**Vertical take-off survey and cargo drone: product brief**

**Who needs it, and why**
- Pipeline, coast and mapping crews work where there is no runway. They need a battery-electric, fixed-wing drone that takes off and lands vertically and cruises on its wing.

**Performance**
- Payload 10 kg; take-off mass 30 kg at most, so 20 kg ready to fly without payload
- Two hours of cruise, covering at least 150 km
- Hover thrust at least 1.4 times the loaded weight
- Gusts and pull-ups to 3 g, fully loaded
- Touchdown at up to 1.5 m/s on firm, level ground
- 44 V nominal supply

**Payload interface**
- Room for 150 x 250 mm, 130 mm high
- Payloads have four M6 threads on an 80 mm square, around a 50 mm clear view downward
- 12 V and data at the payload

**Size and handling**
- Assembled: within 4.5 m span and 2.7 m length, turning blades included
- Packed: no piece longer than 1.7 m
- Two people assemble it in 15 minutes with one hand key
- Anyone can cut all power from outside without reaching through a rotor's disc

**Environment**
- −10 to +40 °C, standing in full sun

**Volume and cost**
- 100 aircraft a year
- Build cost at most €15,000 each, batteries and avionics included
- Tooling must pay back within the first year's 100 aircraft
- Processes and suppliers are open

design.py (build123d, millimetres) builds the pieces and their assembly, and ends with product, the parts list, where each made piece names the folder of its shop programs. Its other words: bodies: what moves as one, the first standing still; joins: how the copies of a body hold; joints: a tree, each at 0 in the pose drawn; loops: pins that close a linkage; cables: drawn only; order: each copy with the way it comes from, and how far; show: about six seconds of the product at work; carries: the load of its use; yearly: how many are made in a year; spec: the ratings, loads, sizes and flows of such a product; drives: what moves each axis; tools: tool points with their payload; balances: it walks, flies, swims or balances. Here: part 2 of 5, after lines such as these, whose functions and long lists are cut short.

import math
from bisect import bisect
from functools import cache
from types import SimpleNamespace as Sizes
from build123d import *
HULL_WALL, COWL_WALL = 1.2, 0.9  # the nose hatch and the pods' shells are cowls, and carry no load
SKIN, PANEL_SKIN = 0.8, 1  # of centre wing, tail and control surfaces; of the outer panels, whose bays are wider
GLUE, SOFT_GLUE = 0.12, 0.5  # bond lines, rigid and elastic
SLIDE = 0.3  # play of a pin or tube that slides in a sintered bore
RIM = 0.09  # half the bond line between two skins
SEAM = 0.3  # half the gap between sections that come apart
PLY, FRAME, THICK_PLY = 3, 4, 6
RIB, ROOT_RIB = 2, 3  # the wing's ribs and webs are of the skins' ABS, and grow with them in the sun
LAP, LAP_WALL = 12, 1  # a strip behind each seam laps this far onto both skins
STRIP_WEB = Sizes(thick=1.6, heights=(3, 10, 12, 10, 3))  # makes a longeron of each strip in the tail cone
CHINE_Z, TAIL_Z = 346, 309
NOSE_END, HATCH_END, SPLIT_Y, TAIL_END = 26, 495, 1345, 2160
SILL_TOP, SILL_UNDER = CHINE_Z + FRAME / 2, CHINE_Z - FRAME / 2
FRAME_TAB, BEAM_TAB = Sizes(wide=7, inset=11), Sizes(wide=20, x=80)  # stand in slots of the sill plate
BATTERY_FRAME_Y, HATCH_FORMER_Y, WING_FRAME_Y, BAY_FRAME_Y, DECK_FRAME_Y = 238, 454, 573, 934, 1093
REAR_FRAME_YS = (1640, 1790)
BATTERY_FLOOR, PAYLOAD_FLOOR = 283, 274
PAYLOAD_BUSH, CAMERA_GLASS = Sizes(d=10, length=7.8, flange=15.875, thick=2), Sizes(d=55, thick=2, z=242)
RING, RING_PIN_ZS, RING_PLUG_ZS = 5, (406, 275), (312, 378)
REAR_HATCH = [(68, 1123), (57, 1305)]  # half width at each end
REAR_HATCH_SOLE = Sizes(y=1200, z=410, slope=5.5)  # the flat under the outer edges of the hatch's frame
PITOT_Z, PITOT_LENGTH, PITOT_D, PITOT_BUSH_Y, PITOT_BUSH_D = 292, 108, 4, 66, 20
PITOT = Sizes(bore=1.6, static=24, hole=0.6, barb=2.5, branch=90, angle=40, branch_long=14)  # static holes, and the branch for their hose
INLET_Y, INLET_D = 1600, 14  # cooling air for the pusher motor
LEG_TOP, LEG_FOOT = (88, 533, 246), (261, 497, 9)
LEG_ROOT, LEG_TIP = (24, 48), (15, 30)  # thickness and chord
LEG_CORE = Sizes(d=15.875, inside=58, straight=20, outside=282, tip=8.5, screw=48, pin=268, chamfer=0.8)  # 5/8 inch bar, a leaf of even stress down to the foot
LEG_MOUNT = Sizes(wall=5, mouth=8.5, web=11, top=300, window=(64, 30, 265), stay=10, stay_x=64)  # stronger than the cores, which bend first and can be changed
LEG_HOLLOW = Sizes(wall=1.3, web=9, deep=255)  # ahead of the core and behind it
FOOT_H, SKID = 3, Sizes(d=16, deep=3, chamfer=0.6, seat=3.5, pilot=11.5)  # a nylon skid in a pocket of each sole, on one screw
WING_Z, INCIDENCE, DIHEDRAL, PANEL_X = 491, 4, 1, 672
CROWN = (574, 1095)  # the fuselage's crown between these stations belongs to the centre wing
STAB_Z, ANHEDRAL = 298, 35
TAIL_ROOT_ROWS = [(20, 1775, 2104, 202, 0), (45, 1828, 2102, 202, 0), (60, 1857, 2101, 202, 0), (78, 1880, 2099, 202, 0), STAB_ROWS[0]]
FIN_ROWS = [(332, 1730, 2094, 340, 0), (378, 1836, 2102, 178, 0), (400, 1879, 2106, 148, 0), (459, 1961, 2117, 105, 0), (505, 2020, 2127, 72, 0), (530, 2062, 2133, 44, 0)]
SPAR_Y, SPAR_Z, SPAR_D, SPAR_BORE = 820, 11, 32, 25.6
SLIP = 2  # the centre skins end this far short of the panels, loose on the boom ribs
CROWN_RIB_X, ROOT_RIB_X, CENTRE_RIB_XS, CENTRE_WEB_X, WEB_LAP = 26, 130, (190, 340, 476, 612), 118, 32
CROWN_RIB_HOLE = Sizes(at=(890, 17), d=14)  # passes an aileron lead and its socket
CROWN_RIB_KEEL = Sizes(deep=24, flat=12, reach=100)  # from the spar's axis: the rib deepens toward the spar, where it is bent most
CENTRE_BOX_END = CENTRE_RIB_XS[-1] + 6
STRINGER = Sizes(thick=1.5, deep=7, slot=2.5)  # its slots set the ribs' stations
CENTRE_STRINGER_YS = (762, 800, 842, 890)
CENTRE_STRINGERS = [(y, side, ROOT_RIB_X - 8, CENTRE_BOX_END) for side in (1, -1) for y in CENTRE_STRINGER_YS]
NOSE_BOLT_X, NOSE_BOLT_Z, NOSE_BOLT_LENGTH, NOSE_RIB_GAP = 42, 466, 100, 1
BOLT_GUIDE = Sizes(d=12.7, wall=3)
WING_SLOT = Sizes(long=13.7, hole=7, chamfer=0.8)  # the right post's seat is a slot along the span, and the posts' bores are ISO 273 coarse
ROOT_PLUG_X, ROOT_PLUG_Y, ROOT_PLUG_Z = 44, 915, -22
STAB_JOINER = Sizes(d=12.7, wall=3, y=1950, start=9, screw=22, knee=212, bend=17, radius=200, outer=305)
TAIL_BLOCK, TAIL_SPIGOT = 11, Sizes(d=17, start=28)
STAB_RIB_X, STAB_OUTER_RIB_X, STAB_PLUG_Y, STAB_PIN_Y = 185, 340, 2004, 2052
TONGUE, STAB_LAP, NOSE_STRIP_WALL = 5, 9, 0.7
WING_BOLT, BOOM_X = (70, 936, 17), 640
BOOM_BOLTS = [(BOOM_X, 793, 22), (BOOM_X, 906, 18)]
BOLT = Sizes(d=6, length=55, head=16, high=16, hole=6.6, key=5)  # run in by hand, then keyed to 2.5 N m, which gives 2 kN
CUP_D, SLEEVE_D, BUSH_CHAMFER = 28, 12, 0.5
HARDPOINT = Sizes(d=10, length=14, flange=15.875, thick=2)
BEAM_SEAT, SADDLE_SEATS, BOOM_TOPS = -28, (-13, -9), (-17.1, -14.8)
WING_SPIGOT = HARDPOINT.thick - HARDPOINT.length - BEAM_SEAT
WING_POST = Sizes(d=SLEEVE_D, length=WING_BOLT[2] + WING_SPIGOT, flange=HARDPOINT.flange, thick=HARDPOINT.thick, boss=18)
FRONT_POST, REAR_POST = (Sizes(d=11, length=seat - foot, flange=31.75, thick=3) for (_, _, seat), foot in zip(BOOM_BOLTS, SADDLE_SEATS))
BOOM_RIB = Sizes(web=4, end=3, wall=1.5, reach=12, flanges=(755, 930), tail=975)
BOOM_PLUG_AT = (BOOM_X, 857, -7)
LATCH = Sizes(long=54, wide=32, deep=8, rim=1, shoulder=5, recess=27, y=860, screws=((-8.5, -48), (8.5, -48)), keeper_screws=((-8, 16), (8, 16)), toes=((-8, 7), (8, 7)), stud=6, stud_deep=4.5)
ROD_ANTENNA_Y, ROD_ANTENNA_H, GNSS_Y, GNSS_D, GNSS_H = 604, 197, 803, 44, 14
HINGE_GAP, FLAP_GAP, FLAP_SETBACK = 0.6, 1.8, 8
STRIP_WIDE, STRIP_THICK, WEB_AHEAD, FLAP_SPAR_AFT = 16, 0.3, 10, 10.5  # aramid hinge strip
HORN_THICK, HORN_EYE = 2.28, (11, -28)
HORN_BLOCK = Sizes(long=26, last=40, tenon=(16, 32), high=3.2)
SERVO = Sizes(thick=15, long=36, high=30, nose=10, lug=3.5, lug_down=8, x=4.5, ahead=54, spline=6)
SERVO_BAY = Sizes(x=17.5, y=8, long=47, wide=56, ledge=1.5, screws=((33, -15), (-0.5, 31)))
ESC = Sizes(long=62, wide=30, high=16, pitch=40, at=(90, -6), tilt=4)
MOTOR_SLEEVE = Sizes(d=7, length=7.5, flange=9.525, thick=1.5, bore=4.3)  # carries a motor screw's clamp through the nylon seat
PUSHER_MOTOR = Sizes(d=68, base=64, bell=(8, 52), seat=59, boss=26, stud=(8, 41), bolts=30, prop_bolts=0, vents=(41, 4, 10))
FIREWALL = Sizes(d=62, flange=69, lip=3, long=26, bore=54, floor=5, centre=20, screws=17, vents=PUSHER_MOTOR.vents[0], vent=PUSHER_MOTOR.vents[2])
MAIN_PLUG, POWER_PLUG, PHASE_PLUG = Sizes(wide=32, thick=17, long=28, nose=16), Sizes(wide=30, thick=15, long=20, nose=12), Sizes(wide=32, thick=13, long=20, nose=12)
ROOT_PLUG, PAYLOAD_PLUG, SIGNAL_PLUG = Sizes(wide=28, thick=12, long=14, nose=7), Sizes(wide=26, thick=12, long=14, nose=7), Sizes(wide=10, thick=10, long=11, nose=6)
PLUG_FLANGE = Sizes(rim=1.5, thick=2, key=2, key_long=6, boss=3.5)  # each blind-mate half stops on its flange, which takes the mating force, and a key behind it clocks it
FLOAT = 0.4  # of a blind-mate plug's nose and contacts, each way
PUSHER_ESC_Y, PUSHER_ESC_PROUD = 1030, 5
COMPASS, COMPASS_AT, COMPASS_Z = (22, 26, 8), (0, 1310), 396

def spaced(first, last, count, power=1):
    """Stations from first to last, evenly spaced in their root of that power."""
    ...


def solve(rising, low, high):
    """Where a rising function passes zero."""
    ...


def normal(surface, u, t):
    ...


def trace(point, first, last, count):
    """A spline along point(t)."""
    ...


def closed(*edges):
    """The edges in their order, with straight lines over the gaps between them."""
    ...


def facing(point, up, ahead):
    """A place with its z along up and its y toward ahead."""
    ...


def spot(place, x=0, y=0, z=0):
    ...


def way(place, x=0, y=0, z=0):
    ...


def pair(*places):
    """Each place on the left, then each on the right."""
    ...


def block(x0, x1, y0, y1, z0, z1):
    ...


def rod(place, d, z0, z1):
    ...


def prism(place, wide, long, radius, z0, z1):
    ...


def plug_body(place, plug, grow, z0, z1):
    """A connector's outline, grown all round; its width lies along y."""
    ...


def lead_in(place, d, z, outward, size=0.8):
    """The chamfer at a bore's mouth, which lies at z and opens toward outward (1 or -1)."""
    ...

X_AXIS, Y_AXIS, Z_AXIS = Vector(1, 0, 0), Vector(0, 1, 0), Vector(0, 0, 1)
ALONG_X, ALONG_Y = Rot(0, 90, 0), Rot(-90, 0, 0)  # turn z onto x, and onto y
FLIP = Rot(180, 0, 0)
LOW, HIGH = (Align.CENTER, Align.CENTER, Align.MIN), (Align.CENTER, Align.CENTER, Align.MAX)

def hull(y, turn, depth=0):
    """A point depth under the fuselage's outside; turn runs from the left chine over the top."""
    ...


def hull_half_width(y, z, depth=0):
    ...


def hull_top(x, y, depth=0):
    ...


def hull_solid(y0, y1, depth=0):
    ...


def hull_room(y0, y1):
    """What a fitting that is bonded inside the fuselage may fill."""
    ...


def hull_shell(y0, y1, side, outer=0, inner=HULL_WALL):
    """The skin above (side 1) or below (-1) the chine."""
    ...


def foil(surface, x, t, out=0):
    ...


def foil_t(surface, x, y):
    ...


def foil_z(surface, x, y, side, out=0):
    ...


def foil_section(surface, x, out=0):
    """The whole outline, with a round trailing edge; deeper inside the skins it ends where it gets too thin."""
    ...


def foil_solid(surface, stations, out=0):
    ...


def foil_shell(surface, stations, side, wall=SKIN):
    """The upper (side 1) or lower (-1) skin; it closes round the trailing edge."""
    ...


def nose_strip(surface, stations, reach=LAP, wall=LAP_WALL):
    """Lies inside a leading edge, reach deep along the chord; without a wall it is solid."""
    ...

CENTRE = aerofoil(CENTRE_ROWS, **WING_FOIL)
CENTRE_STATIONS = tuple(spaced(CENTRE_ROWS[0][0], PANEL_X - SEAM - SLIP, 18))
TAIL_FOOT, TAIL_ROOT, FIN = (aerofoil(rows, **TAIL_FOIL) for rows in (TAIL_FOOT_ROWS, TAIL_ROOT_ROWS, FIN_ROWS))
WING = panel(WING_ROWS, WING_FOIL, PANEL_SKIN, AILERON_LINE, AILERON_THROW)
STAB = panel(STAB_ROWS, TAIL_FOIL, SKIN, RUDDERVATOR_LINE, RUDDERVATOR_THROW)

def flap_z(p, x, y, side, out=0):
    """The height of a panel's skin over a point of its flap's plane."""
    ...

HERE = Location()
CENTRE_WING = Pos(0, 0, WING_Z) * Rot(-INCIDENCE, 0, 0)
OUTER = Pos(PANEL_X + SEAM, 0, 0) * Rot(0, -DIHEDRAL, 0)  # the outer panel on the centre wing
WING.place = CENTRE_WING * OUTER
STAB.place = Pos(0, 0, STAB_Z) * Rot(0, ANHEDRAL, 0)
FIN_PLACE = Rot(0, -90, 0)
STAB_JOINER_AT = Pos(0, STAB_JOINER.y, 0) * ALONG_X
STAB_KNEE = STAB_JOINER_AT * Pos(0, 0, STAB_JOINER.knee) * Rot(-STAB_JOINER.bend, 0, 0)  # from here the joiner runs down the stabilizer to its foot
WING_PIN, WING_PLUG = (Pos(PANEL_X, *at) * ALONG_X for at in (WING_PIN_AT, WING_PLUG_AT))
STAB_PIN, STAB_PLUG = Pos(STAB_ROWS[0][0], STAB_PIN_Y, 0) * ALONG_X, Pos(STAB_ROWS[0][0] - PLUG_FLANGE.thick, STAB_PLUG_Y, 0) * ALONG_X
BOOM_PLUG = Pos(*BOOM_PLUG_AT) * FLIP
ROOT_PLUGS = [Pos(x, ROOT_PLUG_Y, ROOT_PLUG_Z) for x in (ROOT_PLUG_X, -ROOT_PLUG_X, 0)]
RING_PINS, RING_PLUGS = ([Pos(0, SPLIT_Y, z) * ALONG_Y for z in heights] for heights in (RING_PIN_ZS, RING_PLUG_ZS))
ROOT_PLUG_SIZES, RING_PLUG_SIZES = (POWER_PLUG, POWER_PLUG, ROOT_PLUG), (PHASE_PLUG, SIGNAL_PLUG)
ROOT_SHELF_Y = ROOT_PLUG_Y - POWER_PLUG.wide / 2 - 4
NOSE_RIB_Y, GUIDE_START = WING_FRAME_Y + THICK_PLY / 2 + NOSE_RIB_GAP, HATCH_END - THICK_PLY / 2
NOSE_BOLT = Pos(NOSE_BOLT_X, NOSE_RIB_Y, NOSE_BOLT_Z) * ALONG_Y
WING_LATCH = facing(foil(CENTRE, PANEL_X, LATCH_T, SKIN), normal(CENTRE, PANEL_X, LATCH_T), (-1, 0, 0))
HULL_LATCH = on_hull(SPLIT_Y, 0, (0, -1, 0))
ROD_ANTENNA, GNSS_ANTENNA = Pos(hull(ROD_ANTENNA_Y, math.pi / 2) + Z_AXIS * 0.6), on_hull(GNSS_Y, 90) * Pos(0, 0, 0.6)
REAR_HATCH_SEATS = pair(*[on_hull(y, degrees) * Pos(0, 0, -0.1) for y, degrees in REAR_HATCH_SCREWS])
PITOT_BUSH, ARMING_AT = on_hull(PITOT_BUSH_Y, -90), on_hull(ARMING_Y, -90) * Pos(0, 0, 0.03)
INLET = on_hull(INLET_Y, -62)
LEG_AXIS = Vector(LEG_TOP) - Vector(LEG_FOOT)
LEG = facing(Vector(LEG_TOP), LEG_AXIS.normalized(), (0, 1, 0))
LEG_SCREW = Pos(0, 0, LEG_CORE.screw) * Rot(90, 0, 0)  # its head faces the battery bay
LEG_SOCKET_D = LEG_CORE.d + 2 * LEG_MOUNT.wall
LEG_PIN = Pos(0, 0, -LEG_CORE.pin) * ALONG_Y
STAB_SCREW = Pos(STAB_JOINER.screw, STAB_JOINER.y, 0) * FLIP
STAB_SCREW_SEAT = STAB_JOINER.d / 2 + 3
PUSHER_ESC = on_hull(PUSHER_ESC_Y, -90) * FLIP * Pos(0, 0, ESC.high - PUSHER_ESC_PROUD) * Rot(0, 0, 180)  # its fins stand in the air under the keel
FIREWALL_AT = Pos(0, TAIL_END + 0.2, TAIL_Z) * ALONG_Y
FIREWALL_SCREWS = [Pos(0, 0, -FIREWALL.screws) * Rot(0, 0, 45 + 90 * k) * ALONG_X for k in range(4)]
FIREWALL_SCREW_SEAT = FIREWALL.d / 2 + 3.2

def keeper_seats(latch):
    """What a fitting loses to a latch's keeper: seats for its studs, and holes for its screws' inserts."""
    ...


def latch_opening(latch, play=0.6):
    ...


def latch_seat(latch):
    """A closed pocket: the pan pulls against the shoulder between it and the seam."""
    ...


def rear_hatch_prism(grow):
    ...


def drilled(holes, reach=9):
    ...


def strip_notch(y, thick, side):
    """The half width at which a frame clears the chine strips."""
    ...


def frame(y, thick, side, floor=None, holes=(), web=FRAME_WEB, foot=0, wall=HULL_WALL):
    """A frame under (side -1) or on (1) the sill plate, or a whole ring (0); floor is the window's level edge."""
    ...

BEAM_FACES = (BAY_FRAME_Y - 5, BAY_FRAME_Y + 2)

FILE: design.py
def make_controller_cradle():
    """Rims the keel's opening and bridges it; the pusher's speed controller is screwed to it from below."""
    bosses = [PUSHER_ESC * Pos(0, side * ESC.pitch / 2) for side in (1, -1)]
    with BuildPart() as cradle:
        add(prism(PUSHER_ESC, ESC.wide + 16, ESC.long + 20, 8, -ESC.high, -6))
        add([PUSHER_ESC * block(-ESC.wide / 2 - 5, ESC.wide / 2 + 5, -ESC.pitch / 2 - 4, ESC.pitch / 2 + 4, -7, 2), *[rod(at, 7.5, 0, 9) for at in bosses]])
        add(hull_room(PUSHER_ESC_Y - 60, PUSHER_ESC_Y + 60), mode=Mode.INTERSECT)
        add([prism(PUSHER_ESC, ESC.wide + 4, ESC.long + 8, 4, -ESC.high - 1, 0), *[rod(at, 2.3, -1, 10) for at in bosses]], mode=Mode.SUBTRACT)
    return cradle.part


def make_bolt_guide():
    """Carries a nose bolt's clamp. It is bonded in both frames last, drawn against its hardpoint with the wing in place."""
    return tube(BOLT_GUIDE.d, BOLT_GUIDE.wall, 0, NOSE_RIB_Y - GUIDE_START)


def plug_key(at, plug, grow, z0, z1):
    return at * block(-PLUG_FLANGE.key / 2 - grow, PLUG_FLANGE.key / 2 + grow, 0, plug.wide / 2 + PLUG_FLANGE.rim - 0.2 + grow, z0, z1)


def plug_hole(at, plug):
    """Through a flat piece, with the keyway; the flange lies on its face."""
    return [plug_body(at, plug, 0.1, -20, 20), plug_key(at, plug, 0.1, -20, 20)]


def plug_seat(at, plug, side):
    """The bore in which one half of a plug pair is bonded, its keyway, and the counterbore whose floor stops the flange."""
    bore, keyway, flange = (sorted((-side * 4, side * deep)) for deep in (plug.long + 4, SEAM + PLUG_FLANGE.key_long + 0.3, SEAM + PLUG_FLANGE.thick))
    return [plug_body(at, plug, 0.1, *bore), plug_key(at, plug, 0.1, *keyway), plug_body(at, plug, PLUG_FLANGE.rim + 0.2, *flange)]


def joint_ring(side):
    """The frame at the fuselage split, ahead of it (side -1) or behind (1)."""
    reach = (LATCH.long + 6) if side > 0 else 24
    near, far = SPLIT_Y + side * SEAM, SPLIT_Y + side * (SEAM + RING)
    with BuildPart() as ring:
        add(block(-100, 100, *sorted((near, far)), 240, 440))
        add([prism(Pos(side_x * 32, SPLIT_Y, z) * ALONG_Y, 36, 50, 12, -9, 9) for side_x in (1, -1) for z in (CHINE_Z + 32, CHINE_Z - 36)], mode=Mode.SUBTRACT)
        add([rod(at, 16, *sorted((0, side * 20))) for at in RING_PINS])  # the latches draw these bosses together
        add([plug_body(at, plug, PLUG_FLANGE.boss, *sorted((side * SEAM, side * plug.long))) for at, plug in zip(RING_PLUGS, RING_PLUG_SIZES)])
        if side < 0:  # the compass's shelf
            add([block(-11, 11, COMPASS_AT[1] - COMPASS[1] / 2, far + 1, COMPASS_Z - 3, COMPASS_Z), block(-1, 1, COMPASS_AT[1], far + 1, COMPASS_Z - 8, COMPASS_Z - 1)])
        add([at * block(-20, 20, *sorted((-side * 2, -side * reach)), -LATCH.deep - 3 if side > 0 else -13, 2) for at in pair(HULL_LATCH)])
        if side > 0:
            add([rod(at * Pos(x, y), 9, -LATCH.deep - 9, -2) for at in pair(HULL_LATCH) for x, y in LATCH.screws])
        add(hull_room(SPLIT_Y - 40, SPLIT_Y + 80), mode=Mode.INTERSECT)
        add([rod(at, 8.2 if side > 0 else 8 + SLIDE, -25, 25) for at in RING_PINS], mode=Mode.SUBTRACT)
        add([cut for at, plug in zip(RING_PLUGS, RING_PLUG_SIZES) for cut in plug_seat(at, plug, side)], mode=Mode.SUBTRACT)
        for at in pair(HULL_LATCH):
            add(latch_seat(at) if side > 0 else keeper_seats(at), mode=Mode.SUBTRACT)
    return ring.part


def make_front_ring():
    return joint_ring(-1)


def make_rear_ring():
    return joint_ring(1)


def make_wing_beam():
    """Stands on the sill plate; carries the rear wing bolts' hardpoints and the wing's sockets."""
    x, y, _ = WING_BOLT
    with BuildPart() as beam:
        add(block(-130, 130, *BEAM_FACES, SILL_TOP, 440))
        for side in (1, -1):
            add(block(side * BEAM_TAB.x - BEAM_TAB.wide / 2, side * BEAM_TAB.x + BEAM_TAB.wide / 2, *BEAM_FACES, SILL_UNDER + SEAM, SILL_TOP + 1))
            add(block(*sorted((side * strip_notch(BAY_FRAME_Y, FRAME, 1), side * 140)), BAY_FRAME_Y - 9, BAY_FRAME_Y + 9, CHINE_Z, CHINE_Z + LAP + SEAM), mode=Mode.SUBTRACT)
        add(CENTRE_WING * block(-140, 140, y - 30, y + 30, -SEAM, 40), mode=Mode.SUBTRACT)
        add(CENTRE_WING * block(-x + 14, x - 14, y - 30, y + 30, ROOT_PLUG_Z - SEAM, 40), mode=Mode.SUBTRACT)
        add(prism(Pos(0, BAY_FRAME_Y, SILL_TOP + 14) * ALONG_Y, 112, 48, 12, -9, 9), mode=Mode.SUBTRACT)
        add([rod(CENTRE_WING * at, 27, BEAM_SEAT, 0) for at in pair(Pos(x, y))])
        add(CENTRE_WING * block(-x + 8, x - 8, ROOT_SHELF_Y, y - 2, ROOT_PLUG_Z - 10, ROOT_PLUG_Z - SEAM))
        add(hull_room(BAY_FRAME_Y - 50, BAY_FRAME_Y + 30), mode=Mode.INTERSECT)
        left, right = in_centre_wing(Pos(x, y))  # the round seat locates the wing, the slot squares it
        add([rod(left, SLEEVE_D + SLIDE, -WING_SPIGOT - SEAM, 1), lead_in(left, SLEEVE_D + SLIDE, 0, 1)], mode=Mode.SUBTRACT)
        with BuildSketch(Plane(right).offset(-WING_SLOT.chamfer)) as slot:
            SlotOverall(WING_SLOT.long, SLEEVE_D + SLIDE)
        extrude(amount=WING_SLOT.chamfer - WING_SPIGOT - SEAM, mode=Mode.SUBTRACT)
        extrude(slot.sketch, amount=2 * WING_SLOT.chamfer, taper=-45, mode=Mode.SUBTRACT)
        for at in pair(Pos(x, y)):  # a hardpoint's end stands proud of its seat's floor
            add([rod(CENTRE_WING * at, HARDPOINT.d + 0.2, BEAM_SEAT - 1, -WING_SPIGOT),
                 prism(CENTRE_WING * at * Pos(0, 8), HARDPOINT.flange + 1, HARDPOINT.flange + 17, 8, BEAM_SEAT - 17, BEAM_SEAT)], mode=Mode.SUBTRACT)
        add([cut for at, plug in zip(ROOT_PLUGS, ROOT_PLUG_SIZES) for cut in plug_seat(CENTRE_WING * at, plug, -1)], mode=Mode.SUBTRACT)
    return beam.part


def make_rear_hatch():
    with BuildPart() as hatch:
        add(hull_shell(REAR_HATCH[0][1] - 20, REAR_HATCH[1][1] + 20, 1, 0, HULL_WALL + GLUE - 0.04))
        add(rear_hatch_prism(0), mode=Mode.INTERSECT)
        add([cut for at in REAR_HATCH_SEATS for cut in (rod(at, 3.2, -5, 1), rod(at, 6.5, 0, 2))], mode=Mode.SUBTRACT)
    return hatch.part


def make_rear_hatch_frame():
    first, last, sole = REAR_HATCH[0][1] - 20, REAR_HATCH[1][1] + 20, REAR_HATCH_SOLE
    with BuildPart() as ledge:
        add(hull_shell(first, last, 1, HULL_WALL + GLUE, HULL_WALL + 5))
        add(rear_hatch_prism(5), mode=Mode.INTERSECT)
        add([rear_hatch_prism(-11), Pos(0, sole.y, sole.z) * Rot(-sole.slope, 0, 0) * block(-90, 90, -130, 130, -20, 0)], mode=Mode.SUBTRACT)
        add([rod(at, 8, -10, -2.3) for at in REAR_HATCH_SEATS])
        add([rod(at, 2.3, -11, 0) for at in REAR_HATCH_SEATS], mode=Mode.SUBTRACT)
    return ledge.part


def make_pitot_bush():
    bore = Pos(0, 0, PITOT_Z) * ALONG_Y
    with BuildPart() as bush:
        add(rod(PITOT_BUSH, PITOT_BUSH_D + 0.2, -14, 2))
        add(hull_solid(PITOT_BUSH_Y - 25, PITOT_BUSH_Y + 35), mode=Mode.INTERSECT)
        add(rod(bore, PITOT_D + 0.2, 0, PITOT_LENGTH), mode=Mode.SUBTRACT)
    return bush.part


def tube(d, wall, z0, z1):
    with BuildPart() as part:
        with BuildSketch(Plane.XY.offset(z0)):
            Circle(d / 2)
            Circle(d / 2 - wall, mode=Mode.SUBTRACT)
        extrude(amount=z1 - z0)
    return part.part


PITOT_BRANCH = Pos(0, 0, PITOT.branch) * Rot(PITOT.angle, 0, 0)


def make_pitot():
    """Total pressure comes through its bore, static pressure through four side holes and the branch."""
    with BuildPart() as probe:
        add([rod(HERE, PITOT_D, 0, PITOT.branch + 6), rod(HERE, PITOT.barb, 0, PITOT_LENGTH), rod(PITOT_BRANCH, PITOT.barb, 0, PITOT.branch_long)])
        chamfer(probe.edges().sort_by(Axis.Z)[0], 0.8)
        add([rod(HERE, PITOT.bore, -1, PITOT_LENGTH + 1), rod(PITOT_BRANCH, PITOT.bore, 5, PITOT.branch_long + 1)], mode=Mode.SUBTRACT)
        add([rod(Pos(0, 0, PITOT.static) * Rot(0, 0, 90 * k) * ALONG_X, PITOT.hole, 1.4, 3) for k in range(4)], mode=Mode.SUBTRACT)
    return probe.part


def leg_core_body(grow=0, top=LEG_CORE.inside):
    taper = Solid.make_cone(LEG_CORE.tip / 2 + grow, LEG_CORE.d / 2 + grow, LEG_CORE.outside - LEG_CORE.straight + grow, Plane((0, 0, -LEG_CORE.outside - grow)))
    return [rod(HERE, LEG_CORE.d + 2 * grow, -LEG_CORE.straight, top), taper]


def make_leg_core():
    """Its two cross holes lie in one plane: the pin clocks it in the leg, the screw in the mount."""
    with BuildPart() as core:
        add(leg_core_body())
        chamfer(core.edges().sort_by(Axis.Z)[-1], LEG_CORE.chamfer)
        add([rod(LEG_SCREW, 4, -LEG_CORE.d, LEG_CORE.d), rod(LEG_PIN, 3.1, -LEG_CORE.d, LEG_CORE.d)], mode=Mode.SUBTRACT)
    return core.part


def make_leg_mount():
    """The legs' moments meet in the web between its sockets; two stays carry their load into the frames ahead and behind."""
    m, (x, y, z) = LEG_MOUNT, LEG_TOP
    front, rear, stay_top = HATCH_END + THICK_PLY / 2 + GLUE, WING_FRAME_Y - THICK_PLY / 2 - GLUE, PAYLOAD_FLOOR - 2
    with BuildPart() as mount:
        add([rod(at, LEG_SOCKET_D, 0, LEG_CORE.inside + 4) for at in pair(LEG)])
        add([at * Solid.make_cone(LEG_CORE.d / 2 + m.mouth + 1, LEG_SOCKET_D / 2 - 0.5, 42, Plane((0, 0, -10))) for at in pair(LEG)])
        with BuildSketch(Plane.XZ.offset(-y - 4)):
            Polygon((-x, 220), (x, 220), (x, z), (54, m.top), (-54, m.top), (-x, z), align=None)
            with Locations((0, m.window[2])):
                SlotOverall(*m.window[:2], mode=Mode.SUBTRACT)
        extrude(amount=m.web / 2, both=True)
        add([block(middle - m.stay / 2, middle + m.stay / 2, front, rear, 220, stay_top) for middle in (m.stay_x, -m.stay_x)])
        add(hull_room(HATCH_END, WING_FRAME_Y + 5), mode=Mode.INTERSECT)
        for at in pair(LEG):
            add([rod(at, LEG_CORE.d + SLIDE, -12, LEG_CORE.inside + 0.1), rod(at, 6, 0, 80), rod(at * LEG_SCREW, 4.5, 0, 20), rod(at * LEG_SCREW, 9, LEG_SOCKET_D / 2 - 1, 20)], mode=Mode.SUBTRACT)
    return mount.part


@cache
def make_left_leg():
    floor, ends = LEG.inverse() * Pos(LEG_FOOT[0], LEG_FOOT[1], FOOT_H), ((14, LEG_ROOT), (-LEG_AXIS.length, LEG_TIP))
    with BuildPart() as hollow:
        for z, (thick, chord) in ends:
            with BuildSketch(Plane.XY.offset(z)):
                Ellipse(thick / 2 - LEG_HOLLOW.wall, chord / 2 - LEG_HOLLOW.wall)
        loft()
        add([*leg_core_body(LEG_HOLLOW.wall, 20), block(-20, 20, -LEG_HOLLOW.web / 2, LEG_HOLLOW.web / 2, -320, 20), block(-20, 20, -30, 30, -320, -LEG_HOLLOW.deep)], mode=Mode.SUBTRACT)
    with BuildPart() as leg:
        for z, (thick, chord) in ends:
            with BuildSketch(Plane.XY.offset(z)):
                Ellipse(thick / 2, chord / 2)
        loft()
        for z, half_wide, half_long in ((0, 11, 17), (4, 13, 21), (9, 12, 19), (14, 7, 12)):  # the foot
            with BuildSketch(Plane(floor * Pos(0, 0, z))):
                Ellipse(half_wide, half_long)
        loft()
        add(LEG.inverse() * hull_solid(HATCH_END - 20, WING_FRAME_Y + 20, -0.5), mode=Mode.SUBTRACT)
        add([*leg_core_body(0.1, 20), rod(LEG_PIN, 3.2, -10, 30), hollow.part], mode=Mode.SUBTRACT)
        add([rod(floor, SKID.d + SLIDE, -1, SKID.deep), rod(floor, 2.3, 0, SKID.pilot)], mode=Mode.SUBTRACT)
    return leg.part


def make_right_leg():
    return mirror(make_left_leg(), Plane.YZ)


def make_foot():
    """A hard skid: it slides outward on the ground, so that the splayed leg can spring."""
    with BuildPart() as foot:
        Cylinder(SKID.d / 2, FOOT_H + SKID.deep, align=LOW)
        chamfer(foot.edges().filter_by(GeomType.CIRCLE), SKID.chamfer)
        add([rod(HERE, 3.2, -1, 9), rod(HERE, 6.5, -1, SKID.seat)], mode=Mode.SUBTRACT)
    return foot.part


# ---------------------------------------------------------------- rear fuselage and tail

REAR_HOLES = [(STAB.place * Pos(42, STAB_JOINER.y, 0) * ALONG_X, TAIL_SPIGOT.d + 0.5), (STAB.place * Pos(42, STAB_PLUG_Y, 0) * ALONG_X, 9), (INLET, INLET_D), (STAB.place * STAB_SCREW * Pos(0, 0, 18), 6.5),
              *[(FIREWALL_AT * at * Pos(0, 0, FIREWALL_SCREW_SEAT), 6.5) for at in FIREWALL_SCREWS if spot(FIREWALL_AT * at, z=10).X > 0]]
REAR_NOTCH = facing(HULL_LATCH.position, X_AXIS, (0, -1, 0))


def fin(depth):
    out, tip = HULL_WALL - depth, FIN_ROWS[-1][0]
    body = foil_solid(FIN, tuple(spaced(FIN_ROWS[0][0], tip, 11)), out)
    if out:  # the skin closes over the tip
        body = body.fuse(Solid.make_loft([foil_section(FIN, tip, out), Pos(0.85 * out, 0, 0) * foil_section(FIN, tip, 0.45 * out)]))
    return FIN_PLACE * body


def rear_body(depth, past):
    """Tail cone and fin as one solid, depth under the outside."""
    return hull_solid(SPLIT_Y - past, TAIL_END + past, depth).fuse(fin(depth))


@cache
def make_left_rear_shell():
    with BuildPart() as shell:
        add(rear_body(0, 4))
        add(rear_body(HULL_WALL, 8), mode=Mode.SUBTRACT)
        add(block(RIM, 100, SPLIT_Y + SEAM, TAIL_END, 200, 600), mode=Mode.INTERSECT)
        add([latch_opening(REAR_NOTCH * Pos(0, 0, -4), 0.8), *drilled(REAR_HOLES, 14)], mode=Mode.SUBTRACT)
    return shell.part


def make_right_rear_shell():
    return mirror(make_left_rear_shell(), Plane.YZ)


def make_rear_frame_1():
    return frame(REAR_FRAME_YS[0], FRAME, 0, web=12)


def make_rear_frame_2():
    return frame(REAR_FRAME_YS[1], FRAME, 0, web=11)


TAIL_BAYS = [(SPLIT_Y + SEAM + RING, REAR_FRAME_YS[0] - FRAME / 2), (REAR_FRAME_YS[0] + FRAME / 2, REAR_FRAME_YS[1] - FRAME / 2),
             (REAR_FRAME_YS[1] + FRAME / 2, STAB_JOINER.y - TAIL_BLOCK), (STAB_JOINER.y + TAIL_BLOCK, TAIL_END - FIREWALL.long)]


def seam_strip(bay, side):
    """Backs the seam of the spine (side 1) or keel (-1) over one bay of the tail cone, and spaces that bay's frames."""
    laps, webs, depth = [], [], HULL_WALL + GLUE
    for y, high in zip(spaced(TAIL_BAYS[bay][0] + GLUE, TAIL_BAYS[bay][1] - GLUE, 4), STRIP_WEB.heights):
        edge = solve(lambda turn: LAP - hull(y, side * turn, depth).X, 0, math.pi / 2)
        laps.append(closed(trace(lambda turn: hull(y, side * turn, depth), edge, math.pi - edge, 8), trace(lambda turn: hull(y, side * turn, depth + LAP_WALL + 0.2), math.pi - edge, edge, 8)))
        middle = hull(y, side * math.pi / 2, depth + (LAP_WALL + high) / 2)
        webs.append(Wire.make_rect(STRIP_WEB.thick, high, Plane(middle, x_dir=X_AXIS, z_dir=Y_AXIS)))
    with BuildPart() as strip:
        add([Solid.make_loft(laps), Solid.make_loft(webs)])
    return strip.part


def make_keel_strip_1():
    return seam_strip(0, -1)


def make_keel_strip_2():
    return seam_strip(1, -1)


def make_keel_strip_3():
    return seam_strip(2, -1)


def make_keel_strip_4():
    return seam_strip(3, -1)


def make_spine_strip_1():
    return seam_strip(0, 1)


def make_spine_strip_2():
    return seam_strip(1, 1)


def make_fin_strip():
    """Its ends are square to the swept leading edge."""
    stations = spaced(FIN_ROWS[1][0] + 4, FIN_ROWS[-1][0] - 2, 8)
    root, tip = FIN(stations[0], 0), FIN(stations[-1], 0)
    with BuildPart() as strip:
        add(nose_strip(FIN, stations, wall=0))
        add(facing(root, Z_AXIS, tip - root) * block(-40, 40, LAP, (tip - root).length - 1, -20, 20), mode=Mode.INTERSECT)
    return strip.part


def make_tail_frame():
    """Takes both stabilizers' joiners."""
    with BuildPart() as part:
        add(block(-60, 60, STAB_JOINER.y - 2, STAB_JOINER.y + 2, 250, 390))
        add(prism(Pos(0, STAB_JOINER.y, 326) * ALONG_Y, 52, 46, 18, -5, 5), mode=Mode.SUBTRACT)
        add(block(-60, 60, STAB_JOINER.y - TAIL_BLOCK, STAB_JOINER.y + TAIL_BLOCK, 250, STAB_Z + 7))  # the two legs' moments meet in this block
        add(hull_room(STAB_JOINER.y - 30, STAB_JOINER.y + 30), mode=Mode.INTERSECT)
        for at, screw in zip(pair(STAB.place * STAB_JOINER_AT), pair(STAB.place * STAB_SCREW)):  # the screw stands near the joiner's inner end, where it is hardly bent
            add([rod(at, STAB_JOINER.d + SLIDE, STAB_JOINER.start - 0.5, 70), rod(at, TAIL_SPIGOT.d + 0.2, TAIL_SPIGOT.start - 0.2, 70), rod(screw, 3.4, 0, 20), rod(screw, 6.5, STAB_SCREW_SEAT, 30)], mode=Mode.SUBTRACT)
    return part.part


def make_tail_ring():
    with BuildPart() as ring:
        add(hull_room(TAIL_END - FIREWALL.long, TAIL_END))
        add(rod(FIREWALL_AT, FIREWALL.d + SLIDE, -40, 1), mode=Mode.SUBTRACT)
        add([cut for at in FIREWALL_SCREWS for cut in (rod(FIREWALL_AT * at, 3.4, 20, 50), rod(FIREWALL_AT * at, 6.5, FIREWALL_SCREW_SEAT, 50))], mode=Mode.SUBTRACT)
    return ring.part


FIREWALL_HOLES = [*[(at, 4.5) for at in PolarLocations(PUSHER_MOTOR.bolts / 2, 4, 45).local_locations],
                  *[(at, FIREWALL.vent) for at in PolarLocations(FIREWALL.vents / 2, 4).local_locations]]  # motor screws; air and phase leads

def make_firewall():
    """A cup that slides into the tail ring; its floor carries the pusher motor."""
    with BuildPart() as cup:
        Cylinder(FIREWALL.flange / 2, FIREWALL.lip, align=LOW)
        Cylinder(FIREWALL.d / 2, FIREWALL.long, align=HIGH)
        chamfer(cup.edges().sort_by(Axis.Z)[0], 0.6)
        add(rod(HERE, FIREWALL.bore, -40, FIREWALL.lip - FIREWALL.floor), mode=Mode.SUBTRACT)
        Cylinder(FIREWALL.centre / 2, 40, mode=Mode.SUBTRACT)
        add([*drilled(FIREWALL_HOLES), *[rod(at, 3, 20, 50) for at in FIREWALL_SCREWS]], mode=Mode.SUBTRACT)
    return cup.part


@cache
def make_left_tail_root():
    first, last = TAIL_ROOT_ROWS[0][0], TAIL_ROOT_ROWS[-1][0] - SEAM
    with BuildPart() as root:
        add(foil_solid(TAIL_ROOT, tuple(spaced(first, last, 6)), SKIN))
        bosses = [rod(STAB_JOINER_AT, TAIL_SPIGOT.d + 6, 0, 120), rod(STAB_PIN, 9, -16, 1), plug_body(STAB_PLUG, SIGNAL_PLUG, PLUG_FLANGE.boss, -SIGNAL_PLUG.long, 3)]
        add(foil_solid(TAIL_ROOT, tuple(spaced(first - 2, last - 2.5, 6)), -0.4) - bosses, mode=Mode.SUBTRACT)
        add(STAB.place.inverse() * hull_solid(TAIL_ROOT_ROWS[0][1] - 30, TAIL_END - 20, -0.17), mode=Mode.SUBTRACT)
        add([rod(STAB_JOINER_AT, TAIL_SPIGOT.d, TAIL_SPIGOT.start + 0.6, 56), STAB_JOINER_AT * Pos(0, 0, TAIL_SPIGOT.start) * Solid.make_cone(TAIL_SPIGOT.d / 2 - 0.6, TAIL_SPIGOT.d / 2, 0.6)])  # into the tail frame
        add([rod(STAB_JOINER_AT, STAB_JOINER.d + SLIDE, 0, 120), lead_in(STAB_JOINER_AT, STAB_JOINER.d + SLIDE, last, 1), rod(STAB_PIN, 4 + SLIDE, -14, 1)], mode=Mode.SUBTRACT)
        add([*plug_seat(STAB_PLUG, SIGNAL_PLUG, -1), plug_body(STAB_PLUG, SIGNAL_PLUG, PLUG_FLANGE.rim + FLOAT + 0.2, 0, 5)], mode=Mode.SUBTRACT)
    return root.part


def make_right_tail_root():
    return mirror(make_left_tail_root(), Plane.YZ)


def make_stabilizer_joiner():
    """Spar and rear landing leg in one; tapped through both walls, it serves either side."""
    foot = spot(STAB_JOINER_AT.inverse() * STAB_KNEE, z=STAB_JOINER.outer)
    with BuildPart() as joiner:
        with BuildLine(Plane.YZ) as path:
            FilletPolyline((0, STAB_JOINER.start), (0, STAB_JOINER.knee), (foot.Y, foot.Z), radius=STAB_JOINER.radius)
        with BuildSketch(Plane.XY.offset(STAB_JOINER.start)):
            Circle(STAB_JOINER.d / 2)
            Circle(STAB_JOINER.d / 2 - STAB_JOINER.wall, mode=Mode.SUBTRACT)
        sweep(path=path.line)
        add(rod(Pos(0, 0, STAB_JOINER.screw) * ALONG_X, 3, -STAB_JOINER.d, STAB_JOINER.d), mode=Mode.SUBTRACT)
    return joiner.part


# ---------------------------------------------------------------- centre wing

def crown_solid(depth, past=20):
    return CENTRE_WING.inverse() * hull_solid(CROWN[0] - past, CROWN[1] + past, depth)


def centre_body(depth):
    """Both wing roots and the fuselage's crown as one solid, depth under the outside."""
    left = foil_solid(CENTRE, CENTRE_STATIONS + (PANEL_X + 10,) * bool(depth), SKIN - depth)
    return crown_solid(depth, 50 + 10 * bool(depth)).fuse(left, left.mirror(Plane.YZ))


CENTRE_UPPER_HOLES = [(CENTRE_WING.inverse() * at, 10.5) for at in (ROD_ANTENNA, GNSS_ANTENNA)]


def cup_openings():
    return [rod(at, CUP_D + 0.5, 5, 60) for at in pair(*[Pos(x, y) for x, y, _ in (WING_BOLT, *BOOM_BOLTS)])]


def keeper_notches():
    return [prism(at, 2 * LATCH.recess, LATCH.wide + 2, 4, 5, 60) for at in pair(Pos(PANEL_X, LATCH.y))]


def make_centre_upper_skin():
    with BuildPart() as skin:
        add(centre_body(0))
        add(centre_body(SKIN), mode=Mode.SUBTRACT)
        add(block(-PANEL_X - 20, PANEL_X + 20, *CROWN, RIM, 80), mode=Mode.INTERSECT)
        add([*drilled(CENTRE_UPPER_HOLES, 14), *cup_openings(), *keeper_notches()], mode=Mode.SUBTRACT)
    return skin.part


def wing_root_line():
    """Seen from above: where the lower skin ends beside the fuselage."""
    points = []
    for y in (CROWN[0], 600, 620, 650, 700, 760, 830, 900, 970, 1040, CROWN[1] + 20):
        low = spot(CENTRE_WING, 0, y, min(foil_z(CENTRE, 108, y, -1, SKIN), -1))
        points.append((hull_half_width(low.Y, low.Z) + 1.7, y))
    return Edge.make_spline(points)


def boom_openings():
    """For the two posts and the socket; the skin has room to slip along the span."""
    sizes = [*[(at, FRONT_POST.flange, FRONT_POST.flange) for at in BOOM_BOLTS], (BOOM_PLUG_AT, POWER_PLUG.thick + 2 * PLUG_FLANGE.rim, POWER_PLUG.wide + 2 * PLUG_FLANGE.rim)]
    return [prism(Pos(x, y), wide + 1 + 2 * SLIP, long + 1, wide / 2, -20, 0) for (x, y, _), wide, long in sizes]


@cache
def make_left_centre_lower_skin():
    line = wing_root_line()
    with BuildPart() as skin:
        add(foil_shell(CENTRE, CENTRE_STATIONS[1:], -1))
        add(Solid.extrude(Pos(0, 0, -30) * Face(closed(line, Edge.make_line((0, 1200), (0, 500)))), (0, 0, 40)), mode=Mode.SUBTRACT)
        add(boom_openings(), mode=Mode.SUBTRACT)
    return skin.part


def make_right_centre_lower_skin():
    return mirror(make_left_centre_lower_skin(), Plane.YZ)


def stringer_edge(surface, x, y, side):
    return side * (min(side * foil_z(surface, x, y + face * STRINGER.thick / 2, side) for face in (-1, 1)) - GLUE)


def rib(surface, x, thick, last=None, holes=(), windows=(), stringers=(), behind=0):
    """A rib in its own YZ plane, from behind the nose strip to station last; windows are lightening and cable slots."""
    faces = (x - thick / 2, x + thick / 2)
    nose = max(surface(face, 0).Y for face in faces)
    last = last or surface(x, 0.95).Y

    def point(t):
        y = nose + (last - nose) * t * t
        return Vector(y + GLUE * (1 - abs(t)) ** 4 * 1.6, math.copysign(min(abs(foil_z(surface, face, y, math.copysign(1, t))) for face in faces) - GLUE * abs(t) ** 0.3, t) * bool(t), 0)
    with BuildPart() as part:
        with BuildSketch(Plane.YZ):
            add(Face(closed(trace(point, 1, -1, 32))))
            for y, z, d in holes:
                with Locations((y, z)):
                    Circle(d / 2, mode=Mode.SUBTRACT)
            for first, end in windows:
                top, bottom = min(foil_z(surface, x, y, 1) for y in (first + 5, end - 5)), max(foil_z(surface, x, y, -1) for y in (first + 5, end - 5))
                with Locations(((first + end) / 2, (top + bottom) / 2)):
                    RectangleRounded(end - first, top - bottom - 9, 0.45 * min(end - first, top - bottom - 9), mode=Mode.SUBTRACT)
            for y, side, first, end in stringers:
                if first < x < end:
                    with Locations((y, stringer_edge(surface, x, y, side) + side * (10 - STRINGER.deep + STRINGER.slot - GLUE))):
                        Rectangle(STRINGER.thick + 0.2, 20, mode=Mode.SUBTRACT)
            if behind:
                with Locations((nose + behind, 0)):
                    Rectangle(60, 100, align=(Align.MAX, Align.CENTER), mode=Mode.SUBTRACT)
        extrude(amount=thick / 2, both=True)
    return part.part


def web(length, height, stations=1):
    """A shear web in its own YZ plane, from y = 0 to length; height(y, side) gives its edges."""
    with BuildPart() as part:
        with BuildSketch(Plane.YZ):
            add(Face(closed(*[Edge.make_spline([(y, height(y, side) - side * GLUE) for y in spaced(0, length, stations)[::side]]) for side in (-1, 1)][::-1])))
        extrude(amount=RIB / 2, both=True)
    return part.part


def stringer(surface, ribs, y, side, first, last):
    """Stiffens a skin; drawn in its own YZ plane with y along the span, and slotted for each rib (station, thickness)."""
    def edge(x, sunk):
        return x, stringer_edge(surface, x, y, side) - side * sunk
    with BuildPart() as part:
        with BuildSketch(Plane.YZ):
            add(Face(closed(*[Edge.make_spline([edge(x, sunk) for x in spaced(first, last, 8)[::order]]) for sunk, order in ((0, -side), (STRINGER.deep, side))])))
            for x, thick in ribs:
                if first < x < last:
                    with Locations(edge(x, STRINGER.deep)):
                        Rectangle(thick + 0.2, 2 * STRINGER.slot + 0.2, mode=Mode.SUBTRACT)
        extrude(amount=STRINGER.thick / 2, both=True)
    return part.part


def centre_rib(x, thick=RIB):
    edges = [CENTRE(x, 0).Y + LAP + 4, *CENTRE_STRINGER_YS, WING_BOLT[1] - 3]
    windows = [(first + 6, end - 6) for first, end in zip(edges, edges[1:]) if not first < SPAR_Y < end]
    return rib(CENTRE, x, thick, WING_BOLT[1] - RIB / 2 - 0.05, [(SPAR_Y, SPAR_Z, SPAR_D + SLIDE)], windows, CENTRE_STRINGERS, LAP + 2)


@cache
def make_root_rib():
    """Closes the torsion box beside the fuselage."""
    return centre_rib(ROOT_RIB_X, ROOT_RIB)


def centre_stringer(k):
    return stringer(CENTRE, [(ROOT_RIB_X, ROOT_RIB), *[(x, RIB) for x in CENTRE_RIB_XS]], *CENTRE_STRINGERS[k])


def make_centre_stringer_1():
    return centre_stringer(0)


def make_centre_stringer_2():
    return centre_stringer(1)


def make_centre_stringer_3():
    return centre_stringer(2)


def make_centre_stringer_4():
    return centre_stringer(3)


def make_centre_stringer_5():
    return centre_stringer(4)


def make_centre_stringer_6():
    return centre_stringer(5)


def make_centre_stringer_7():
    return centre_stringer(6)


def make_centre_stringer_8():
    return centre_stringer(7)


def centre_nose_strip(first, last):  # in two lengths that the printer takes
    with BuildPart() as strip:
        add(nose_strip(CENTRE, spaced(first, last, 8)))
    return strip.part


@cache
def make_left_inner_nose_strip():
    return centre_nose_strip(CENTRE_WEB_X + 4, CENTRE_RIB_XS[1] - GLUE)


def make_right_inner_nose_strip():
    return mirror(make_left_inner_nose_strip(), Plane.YZ)


@cache
def make_left_outer_nose_strip():
    return centre_nose_strip(CENTRE_RIB_XS[1] + GLUE, BOOM_X - BOOM_RIB.web / 2 - 2 * SLIP)


def make_right_outer_nose_strip():
    return mirror(make_left_outer_nose_strip(), Plane.YZ)


def make_spar_block():
    """Takes the booms' torque from the spar and spreads it over both crown ribs."""
    reach, spar = CROWN_RIB_X - THICK_PLY / 2 - GLUE, Pos(0, SPAR_Y, SPAR_Z) * ALONG_X
    with BuildPart() as part:
        add(rod(spar, SPAR_D + 6, -reach, reach))
        add([prism(spar * Pos(-7, -8), 34, 88, 8, *sorted((side * reach, side * (reach - 3)))) for side in (1, -1)])
        add([rod(spar, SPAR_D + 0.2, -40, 40), *[lead_in(spar, SPAR_D + 0.2, side * reach, side) for side in (1, -1)]], mode=Mode.SUBTRACT)
    return part.part


@cache
def make_centre_rib_1():
    return centre_rib(CENTRE_RIB_XS[0])


@cache
def make_centre_rib_2():
    return centre_rib(CENTRE_RIB_XS[1])


@cache
def make_centre_rib_3():
    return centre_rib(CENTRE_RIB_XS[2])


@cache
def make_centre_rib_4():
    return centre_rib(CENTRE_RIB_XS[3])


def make_centre_web():
    return web(CENTRE_BOX_END - CENTRE_WEB_X, lambda y, side: foil_z(CENTRE, CENTRE_WEB_X + y, WING_BOLT[1] + RIB / 2, side), 8)


def make_crown_rib():
    """Runs under the crown from the nose rib to the rear beam. The fuselage hangs on the spar by these two ribs, so their webs are full."""
    keel = CROWN_RIB_KEEL

    def roof(y):
        world = spot(CENTRE_WING, 0, y, 40).Y
        point = spot(CENTRE_WING.inverse(), 0, world, hull_top(CROWN_RIB_X + THICK_PLY / 2, world, SKIN + GLUE))
        return Vector(point.Y, point.Z, 0)
    with BuildPart() as part:
        with BuildSketch(Plane.YZ):
            add(Face(closed(trace(roof, WING_BOLT[1] + 9, CROWN[0] - 9, 8), Edge.make_line((CROWN[0] - 9, 1), (WING_BOLT[1] + 9, 1)))))
            with Locations((SPAR_Y, SPAR_Z)):
                Polygon((-keel.reach, 1 - SPAR_Z), (-keel.flat, -keel.deep), (keel.flat, -keel.deep), (keel.reach, 1 - SPAR_Z), (0, 0), align=None)
                Circle(SPAR_D / 2 + 0.1, mode=Mode.SUBTRACT)
            with Locations(CROWN_RIB_HOLE.at):
                Circle(CROWN_RIB_HOLE.d / 2, mode=Mode.SUBTRACT)
            with Locations((WING_BOLT[1] - 2.1, 0)):
                Rectangle(40, 140, align=(Align.MIN, Align.CENTER), mode=Mode.SUBTRACT)
            front = spot(CENTRE_WING.inverse(), 0, NOSE_RIB_Y + 3.1, NOSE_BOLT_Z)
            with Locations((front.Y, front.Z)):
                Rectangle(40, 140, INCIDENCE, align=(Align.MAX, Align.CENTER), mode=Mode.SUBTRACT)
        extrude(amount=THICK_PLY / 2, both=True)
    return part.part


def antenna_boss(at):
    return rod(at, 18, -12, 0)


def make_nose_rib():
    """The centre wing's front bulkhead, with the front bolts' hardpoints and the rod antenna's socket."""
    with BuildPart() as part:
        add([block(-120, 120, NOSE_RIB_Y, NOSE_RIB_Y + 3, 440, 500), block(-3, 3, NOSE_RIB_Y + 1, ROD_ANTENNA_Y, ROD_ANTENNA.position.Z - 12, 500), antenna_boss(ROD_ANTENNA)])
        add([rod(at, 18, 0, HARDPOINT.length - HARDPOINT.thick) for at in pair(NOSE_BOLT)])
        for x in (CROWN_RIB_X, -CROWN_RIB_X):  # forks round the crown ribs
            add(block(x - THICK_PLY / 2 - 2.5, x + THICK_PLY / 2 + 2.5, NOSE_RIB_Y + 1, NOSE_RIB_Y + 28, 440, 500))
            add(block(x - THICK_PLY / 2 - GLUE, x + THICK_PLY / 2 + GLUE, NOSE_RIB_Y + 3, NOSE_RIB_Y + 30, 430, 510), mode=Mode.SUBTRACT)
        add(hull_solid(CROWN[0] - 20, CROWN[0] + 60, SKIN + GLUE), mode=Mode.INTERSECT)
        add(CENTRE_WING * block(-130, 130, 560, 640, -30, 1), mode=Mode.SUBTRACT)
        add([rod(ROD_ANTENNA, 10.2, -20, 5), *[rod(at, HARDPOINT.d + 0.2, -1, 20) for at in pair(NOSE_BOLT)]], mode=Mode.SUBTRACT)
    return part.part


def make_antenna_boss():
    with BuildPart() as boss:
        add(rod(GNSS_ANTENNA, 24, -11, 0))
        add(hull_solid(GNSS_Y - 30, GNSS_Y + 30, SKIN + GLUE), mode=Mode.INTERSECT)
        add(rod(GNSS_ANTENNA, 10.2, -20, 5), mode=Mode.SUBTRACT)
    return boss.part


def cup_hollow(x, y, seat):
    """The recess round a thumb bolt's head, and its hole."""
    return [Pos(x, y, seat) * Solid.make_cone(BOLT.head / 2 + 1, CUP_D / 2 - 1.2, 4), rod(Pos(x, y, seat), CUP_D - 2.4, 4, 30), rod(Pos(x, y), BOLT.hole, -40, 40)]


def make_rear_beam():
    """Crosses the crown; carries the rear wing bolts' cups and the wing's plugs."""
    x, y, seat = WING_BOLT
    stations = tuple(spaced(40, CENTRE_WEB_X + WEB_LAP + 10, 5))

    def within(shape, depth):
        wing = foil_solid(CENTRE, stations, SKIN - depth)
        return (shape & CENTRE_WING.inverse() * hull_solid(y - 50, y + 30, depth)).fuse(shape & wing)
    half = within(block(0, CENTRE_WEB_X - 0.1, y - 2, y + 2, 0.5, 60), SKIN + GLUE).fuse(within(rod(Pos(x, y), CUP_D + 0.2, seat - 4, 60), 0))
    lap = block(CENTRE_WEB_X - 14, CENTRE_WEB_X + WEB_LAP, y + RIB / 2 + GLUE, y + 4.5, 0.5, 60) & foil_solid(CENTRE, stations, -GLUE)  # bonded behind the centre web
    with BuildPart() as beam:
        add([half, half.mirror(Plane.YZ), lap, lap.mirror(Plane.YZ)])
        add([rod(at, WING_POST.boss, 0.5, seat) for at in pair(Pos(x, y))])
        add([block(-x + 14.5, x - 14.5, ROOT_SHELF_Y, y + 2, ROOT_PLUG_Z + SEAM, ROOT_PLUG_Z + 9), block(-x + 14.5, x - 14.5, y - 2, y + 2, ROOT_PLUG_Z + 1, 2)])
        add([*cup_hollow(x, y, seat), *cup_hollow(-x, y, seat)], mode=Mode.SUBTRACT)
        for at in pair(Pos(x, y)):  # a post's flange lies flush in the cup's floor
            add([rod(at, WING_POST.d + 0.2, -1, seat), rod(at, WING_POST.flange + SLIDE, seat - WING_POST.thick, seat + 1)], mode=Mode.SUBTRACT)
        add([cut for at, plug in zip(ROOT_PLUGS, ROOT_PLUG_SIZES) for cut in plug_seat(at, plug, 1)], mode=Mode.SUBTRACT)
    return beam.part


@cache
def make_left_boom_rib():
    """A box that ends the centre wing, bonded on the spar: the boom's posts and socket, the outer panel's pin, socket and keeper."""
    r, stations, end, spar = BOOM_RIB, tuple(spaced(BOOM_X - 25, PANEL_X + 5, 3)), PANEL_X - SEAM, Pos(0, SPAR_Y, SPAR_Z) * ALONG_X
    with BuildPart() as part:
        add([block(BOOM_X - r.reach, end, *r.flanges, -20, 40), block(end - SLIP - LAP, end, 700, r.tail, -20, 40)])  # the skins slide on this sleeve
        add(foil_solid(CENTRE, stations, -GLUE - r.wall), mode=Mode.SUBTRACT)
        add([block(BOOM_X - r.web / 2, BOOM_X + r.web / 2, r.flanges[0] - 3, r.flanges[1] + 3, -20, 40), block(end - r.end, end, 700, r.tail, -20, 40)])
        add([rod(spar, SPAR_D + 6, BOOM_X - r.reach, end), rod(WING_PIN, 14, -20, -SEAM), plug_body(WING_PLUG, SIGNAL_PLUG, PLUG_FLANGE.boss, -SIGNAL_PLUG.long, -SEAM)])
        add([plug_body(BOOM_PLUG, POWER_PLUG, PLUG_FLANGE.boss, -POWER_PLUG.long - 6, 4), WING_LATCH * block(-14, 14, 2, 22, -13, 2), block(BOOM_X, end, BOOM_BOLTS[1][1] - 1, BOOM_BOLTS[1][1] + 1, -20, 40)])
        add([solid for x, y, seat in BOOM_BOLTS for solid in (rod(Pos(x, y), CUP_D + 2 * SLIP + 1, seat - 2.5, 40), rod(Pos(x, y), FRONT_POST.d + 6, -20, seat))])
        add(foil_solid(CENTRE, stations, -GLUE), mode=Mode.INTERSECT)
        for (x, y, seat), foot in zip(BOOM_BOLTS, SADDLE_SEATS):  # a post's flange lies on a pad, and its end stands proud of the cup's floor
            pad = foot + FRONT_POST.thick
            add([rod(Pos(x, y), FRONT_POST.flange, pad, pad + 4), Pos(x, y, pad + 4) * Solid.make_cone(FRONT_POST.flange / 2, FRONT_POST.d / 2, 4)])
            add([*cup_hollow(x, y, seat - SEAM), rod(Pos(x, y), FRONT_POST.d + 0.2, -20, seat), rod(Pos(x, y), FRONT_POST.flange + SLIDE, -20, pad), lead_in(Pos(x, y), FRONT_POST.d + 0.2, pad, -1)], mode=Mode.SUBTRACT)
        add([rod(spar, SPAR_D + 0.2, 600, 700), rod(WING_PIN, 8 + SLIDE, -22, 1), *plug_seat(WING_PLUG, SIGNAL_PLUG, -1), rod(WING_PLUG, 7, -40, 0), *keeper_seats(WING_LATCH)], mode=Mode.SUBTRACT)
        add(plug_seat(BOOM_PLUG, POWER_PLUG, -1), mode=Mode.SUBTRACT)
        add(prism(BOOM_PLUG * Pos(-10, 0, 4 - POWER_PLUG.long) * ALONG_X, 10, 24, 4.9, -10, 10), mode=Mode.SUBTRACT)  # the leads' way to the socket's side
    return part.part


def make_right_boom_rib():
    return mirror(make_left_boom_rib(), Plane.YZ)


def flanged_bush(sizes, bore):
    """Its flange's outer face lies on z = 0."""
    with BuildPart() as bush:
        Cylinder(sizes.flange / 2, sizes.thick, align=LOW)
        Cylinder(sizes.d / 2, sizes.length, align=LOW)
        chamfer(bush.edges().sort_by(Axis.Z)[-1], BUSH_CHAMFER)
        Cylinder(bore / 2, sizes.length, align=LOW, mode=Mode.SUBTRACT)
    return bush.part


def make_hardpoint():
    return flanged_bush(HARDPOINT, BOLT.d)


def make_payload_bush():
    return flanged_bush(PAYLOAD_BUSH, BOLT.d)


def make_payload_sleeve():
    return flanged_bush(PAYLOAD_BUSH, BOLT.hole)


def make_wing_post():
    """Its end enters the wing beam, and locates the wing."""
    return flanged_bush(WING_POST, WING_SLOT.hole)


def make_front_boom_post():
    return flanged_bush(FRONT_POST, BOLT.hole)


def make_rear_boom_post():
    return flanged_bush(REAR_POST, BOLT.hole)


def make_motor_sleeve():
    return flanged_bush(MOTOR_SLEEVE, MOTOR_SLEEVE.bore)


# ---------------------------------------------------------------- outer wing panels and stabilizers

def flap_notch(p):
    return prism(p.flap * Pos(p.length / 2, 60 - HINGE_GAP), p.length + 2 * FLAP_GAP, 120, 1.6, -40, 40)


def servo_opening(p, grow=0):
    """In the chord plane's directions, as the router cuts it."""
    at = p.flap * Pos(SERVO_BAY.x, SERVO_BAY.y - SERVO.ahead)
    return prism(at, SERVO_BAY.long - 2 * SERVO_BAY.ledge + 2 * grow, SERVO_BAY.wide - 2 * SERVO_BAY.ledge + 2 * grow, 3 + grow, -30, 0)


PANEL_LATCH = OUTER.inverse() * WING_LATCH
PANEL_NOTCH = facing(PANEL_LATCH.position, Z_AXIS, (-1, 0, 0))


@cache
def whole_skin(surface, root, tip, side, wall):
    return foil_shell(surface, (root, tip), side, wall)


def panel_skin(p, side):
    with BuildPart() as skin:
        add(whole_skin(p.surface, p.root, p.tip, side, p.skin))
        add(flap_notch(p), mode=Mode.SUBTRACT)
        if side < 0:
            add(servo_opening(p), mode=Mode.SUBTRACT)
        elif p is WING:
            add(latch_opening(PANEL_NOTCH, 0.9), mode=Mode.SUBTRACT)
    return skin.part


def flap_skin(p, side):
    """Formed on the panel's own tool and trimmed out of it."""
    with BuildPart() as skin:
        add(p.flap.inverse() * whole_skin(p.surface, p.root, p.tip, side, SKIN))
        add(block(HORN_THICK + 2 * RIM, p.length, HINGE_GAP if side > 0 else FLAP_SETBACK, 120, -40, 40), mode=Mode.INTERSECT)
    return skin.part


def web_run(p):
    """Where the rear web begins and ends along the hinge line, between root rib and tip."""
    start, slope = spot(p.flap, 0, -WEB_AHEAD), way(p.flap, x=1)
    margin = 0.1 + abs(slope.Y) * RIB / 2
    return (p.root + (3 if p is WING else THICK_PLY) + margin - start.X) / slope.X, (p.tip - TONGUE - margin - start.X) / slope.X


def rear_web(p):
    first, last = web_run(p)
    return web(last - first, lambda y, side: flap_z(p, first + y, RIB / 2 - WEB_AHEAD, side), 4)


def web_face(p, x, thick):
    """The station at which a rib meets the rear web."""
    start, slope = spot(p.flap, 0, -WEB_AHEAD - RIB / 2), way(p.flap, x=1)
    return start.Y + (x - start.X) * slope.Y / slope.X - abs(slope.Y / slope.X) * thick / 2 - 0.03


FLAP_SPAR_X = HORN_THICK + 0.05


def flap_spar(p):
    return web(p.length - FLAP_SPAR_X - 0.2, lambda y, side: flap_z(p, FLAP_SPAR_X + y, FLAP_SPAR_AFT + RIB / 2, side), 4)


def flap_rib(p):
    first = FLAP_SPAR_AFT + RIB / 2 + 0.05
    last = solve(lambda y: 2.5 - flap_z(p, p.length, y, 1) + flap_z(p, p.length, y, -1), first, 70)
    return web(last - first, lambda y, side: side * min(side * flap_z(p, p.length - x, first + y, side) for x in (0, RIB)), 3)


def tenon(p, grow):
    """The horn block's tenon, seen along the hinge; it follows the middle of the control surface."""
    ends = [Vector(y, (flap_z(p, 0, y, 1) + flap_z(p, 0, y, -1)) / 2) for y in HORN_BLOCK.tenon]
    run = ends[1] - ends[0]
    with BuildSketch() as outline:
        with Locations((ends[0] + ends[1]) / 2):
            Rectangle(run.length + 2 * grow, HORN_BLOCK.high + 2 * grow, math.degrees(math.atan2(run.Y, run.X)))
    return outline.sketch


def horn_block(p):
    """Fills the control surface's inner end behind its spar, bonded to both skins; the horn sits on its tenon."""
    first, sections = FLAP_SPAR_AFT + RIB / 2 + GLUE, []
    for x in (FLAP_SPAR_X + 0.05, FLAP_SPAR_X + HORN_BLOCK.long):
        sections.append(closed(*[Edge.make_spline([(x, y, flap_z(p, x, y, side) - side * GLUE) for y in spaced(first, HORN_BLOCK.last, 3)[::side]]) for side in (1, -1)]))
    with BuildPart() as part:
        add(Solid.make_loft(sections))
        with BuildSketch(Plane.YZ):
            add(tenon(p, 0))
        extrude(amount=HORN_THICK + 2)
    return part.part


def horn(p):
    """Closes the control surface's inner end, and carries the pushrod's ball."""
    eye = Vector(0, HORN_EYE[0], p.rise + HORN_EYE[1])
    last = solve(lambda y: 3.6 - flap_z(p, 0, y, 1, SKIN) + flap_z(p, 0, y, -1, SKIN), 20, 70)
    with BuildPart() as part:
        with BuildSketch(Plane.YZ):
            with BuildLine():
                top = Spline(*[(y, flap_z(p, 0, y, 1, SKIN)) for y in spaced(1, last, 3)])
                heel = (eye.Y + 16, flap_z(p, 0, eye.Y + 16, -1, SKIN))
                Polyline(top @ 1, (last, flap_z(p, 0, last, -1, SKIN)), heel, (eye.Y + 3, eye.Z))
                ThreePointArc((eye.Y + 3, eye.Z), (eye.Y, eye.Z - 3), (eye.Y - 3, eye.Z))
                Polyline((eye.Y - 3, eye.Z), (FLAP_SETBACK + 0.5, flap_z(p, 0, FLAP_SETBACK, -1, SKIN)), (FLAP_SETBACK + 0.5, (top @ 0).Y - 4), (1, (top @ 0).Y - 1.1), top @ 0)
            make_face()
            with Locations((eye.Y, eye.Z)):
                Circle(1, mode=Mode.SUBTRACT)
            add(tenon(p, 0.1), mode=Mode.SUBTRACT)
        extrude(amount=HORN_THICK / 2, both=True)
    return part.part


def hinge_strip(p):
    with BuildPart() as strip:
        Box(p.length - 8, STRIP_WIDE, STRIP_THICK)
    return strip.part


def strip_place(p):
    fall = flap_z(p, p.length / 2, STRIP_WIDE / 2, 1) - flap_z(p, p.length / 2, -STRIP_WIDE / 2, 1)
    return p.hinge * Pos(p.length / 2 + 1, 0, 0) * Rot(math.degrees(math.atan2(fall, STRIP_WIDE)), 0, 0)


SERVO_LUGS = (-SERVO.nose - SERVO.lug, SERVO.long - SERVO.nose + SERVO.lug)
SERVO_LEAD_Y = SERVO.long - SERVO.nose - 5


def lug_seats(p):
    return [p.bay * Pos(SERVO.x + SERVO.lug_down, y, -1) * FLIP for y in SERVO_LUGS]


def cover_seats(p):
    seats = []
    for x, y in SERVO_BAY.screws:
        point = spot(p.flap, x, y - SERVO.ahead)
        t = -foil_t(p.surface, point.X, point.Y)
        seats.append(facing(foil(p.surface, point.X, t, p.skin - 0.03), normal(p.surface, point.X, t), (0, 1, 0)))
    return seats
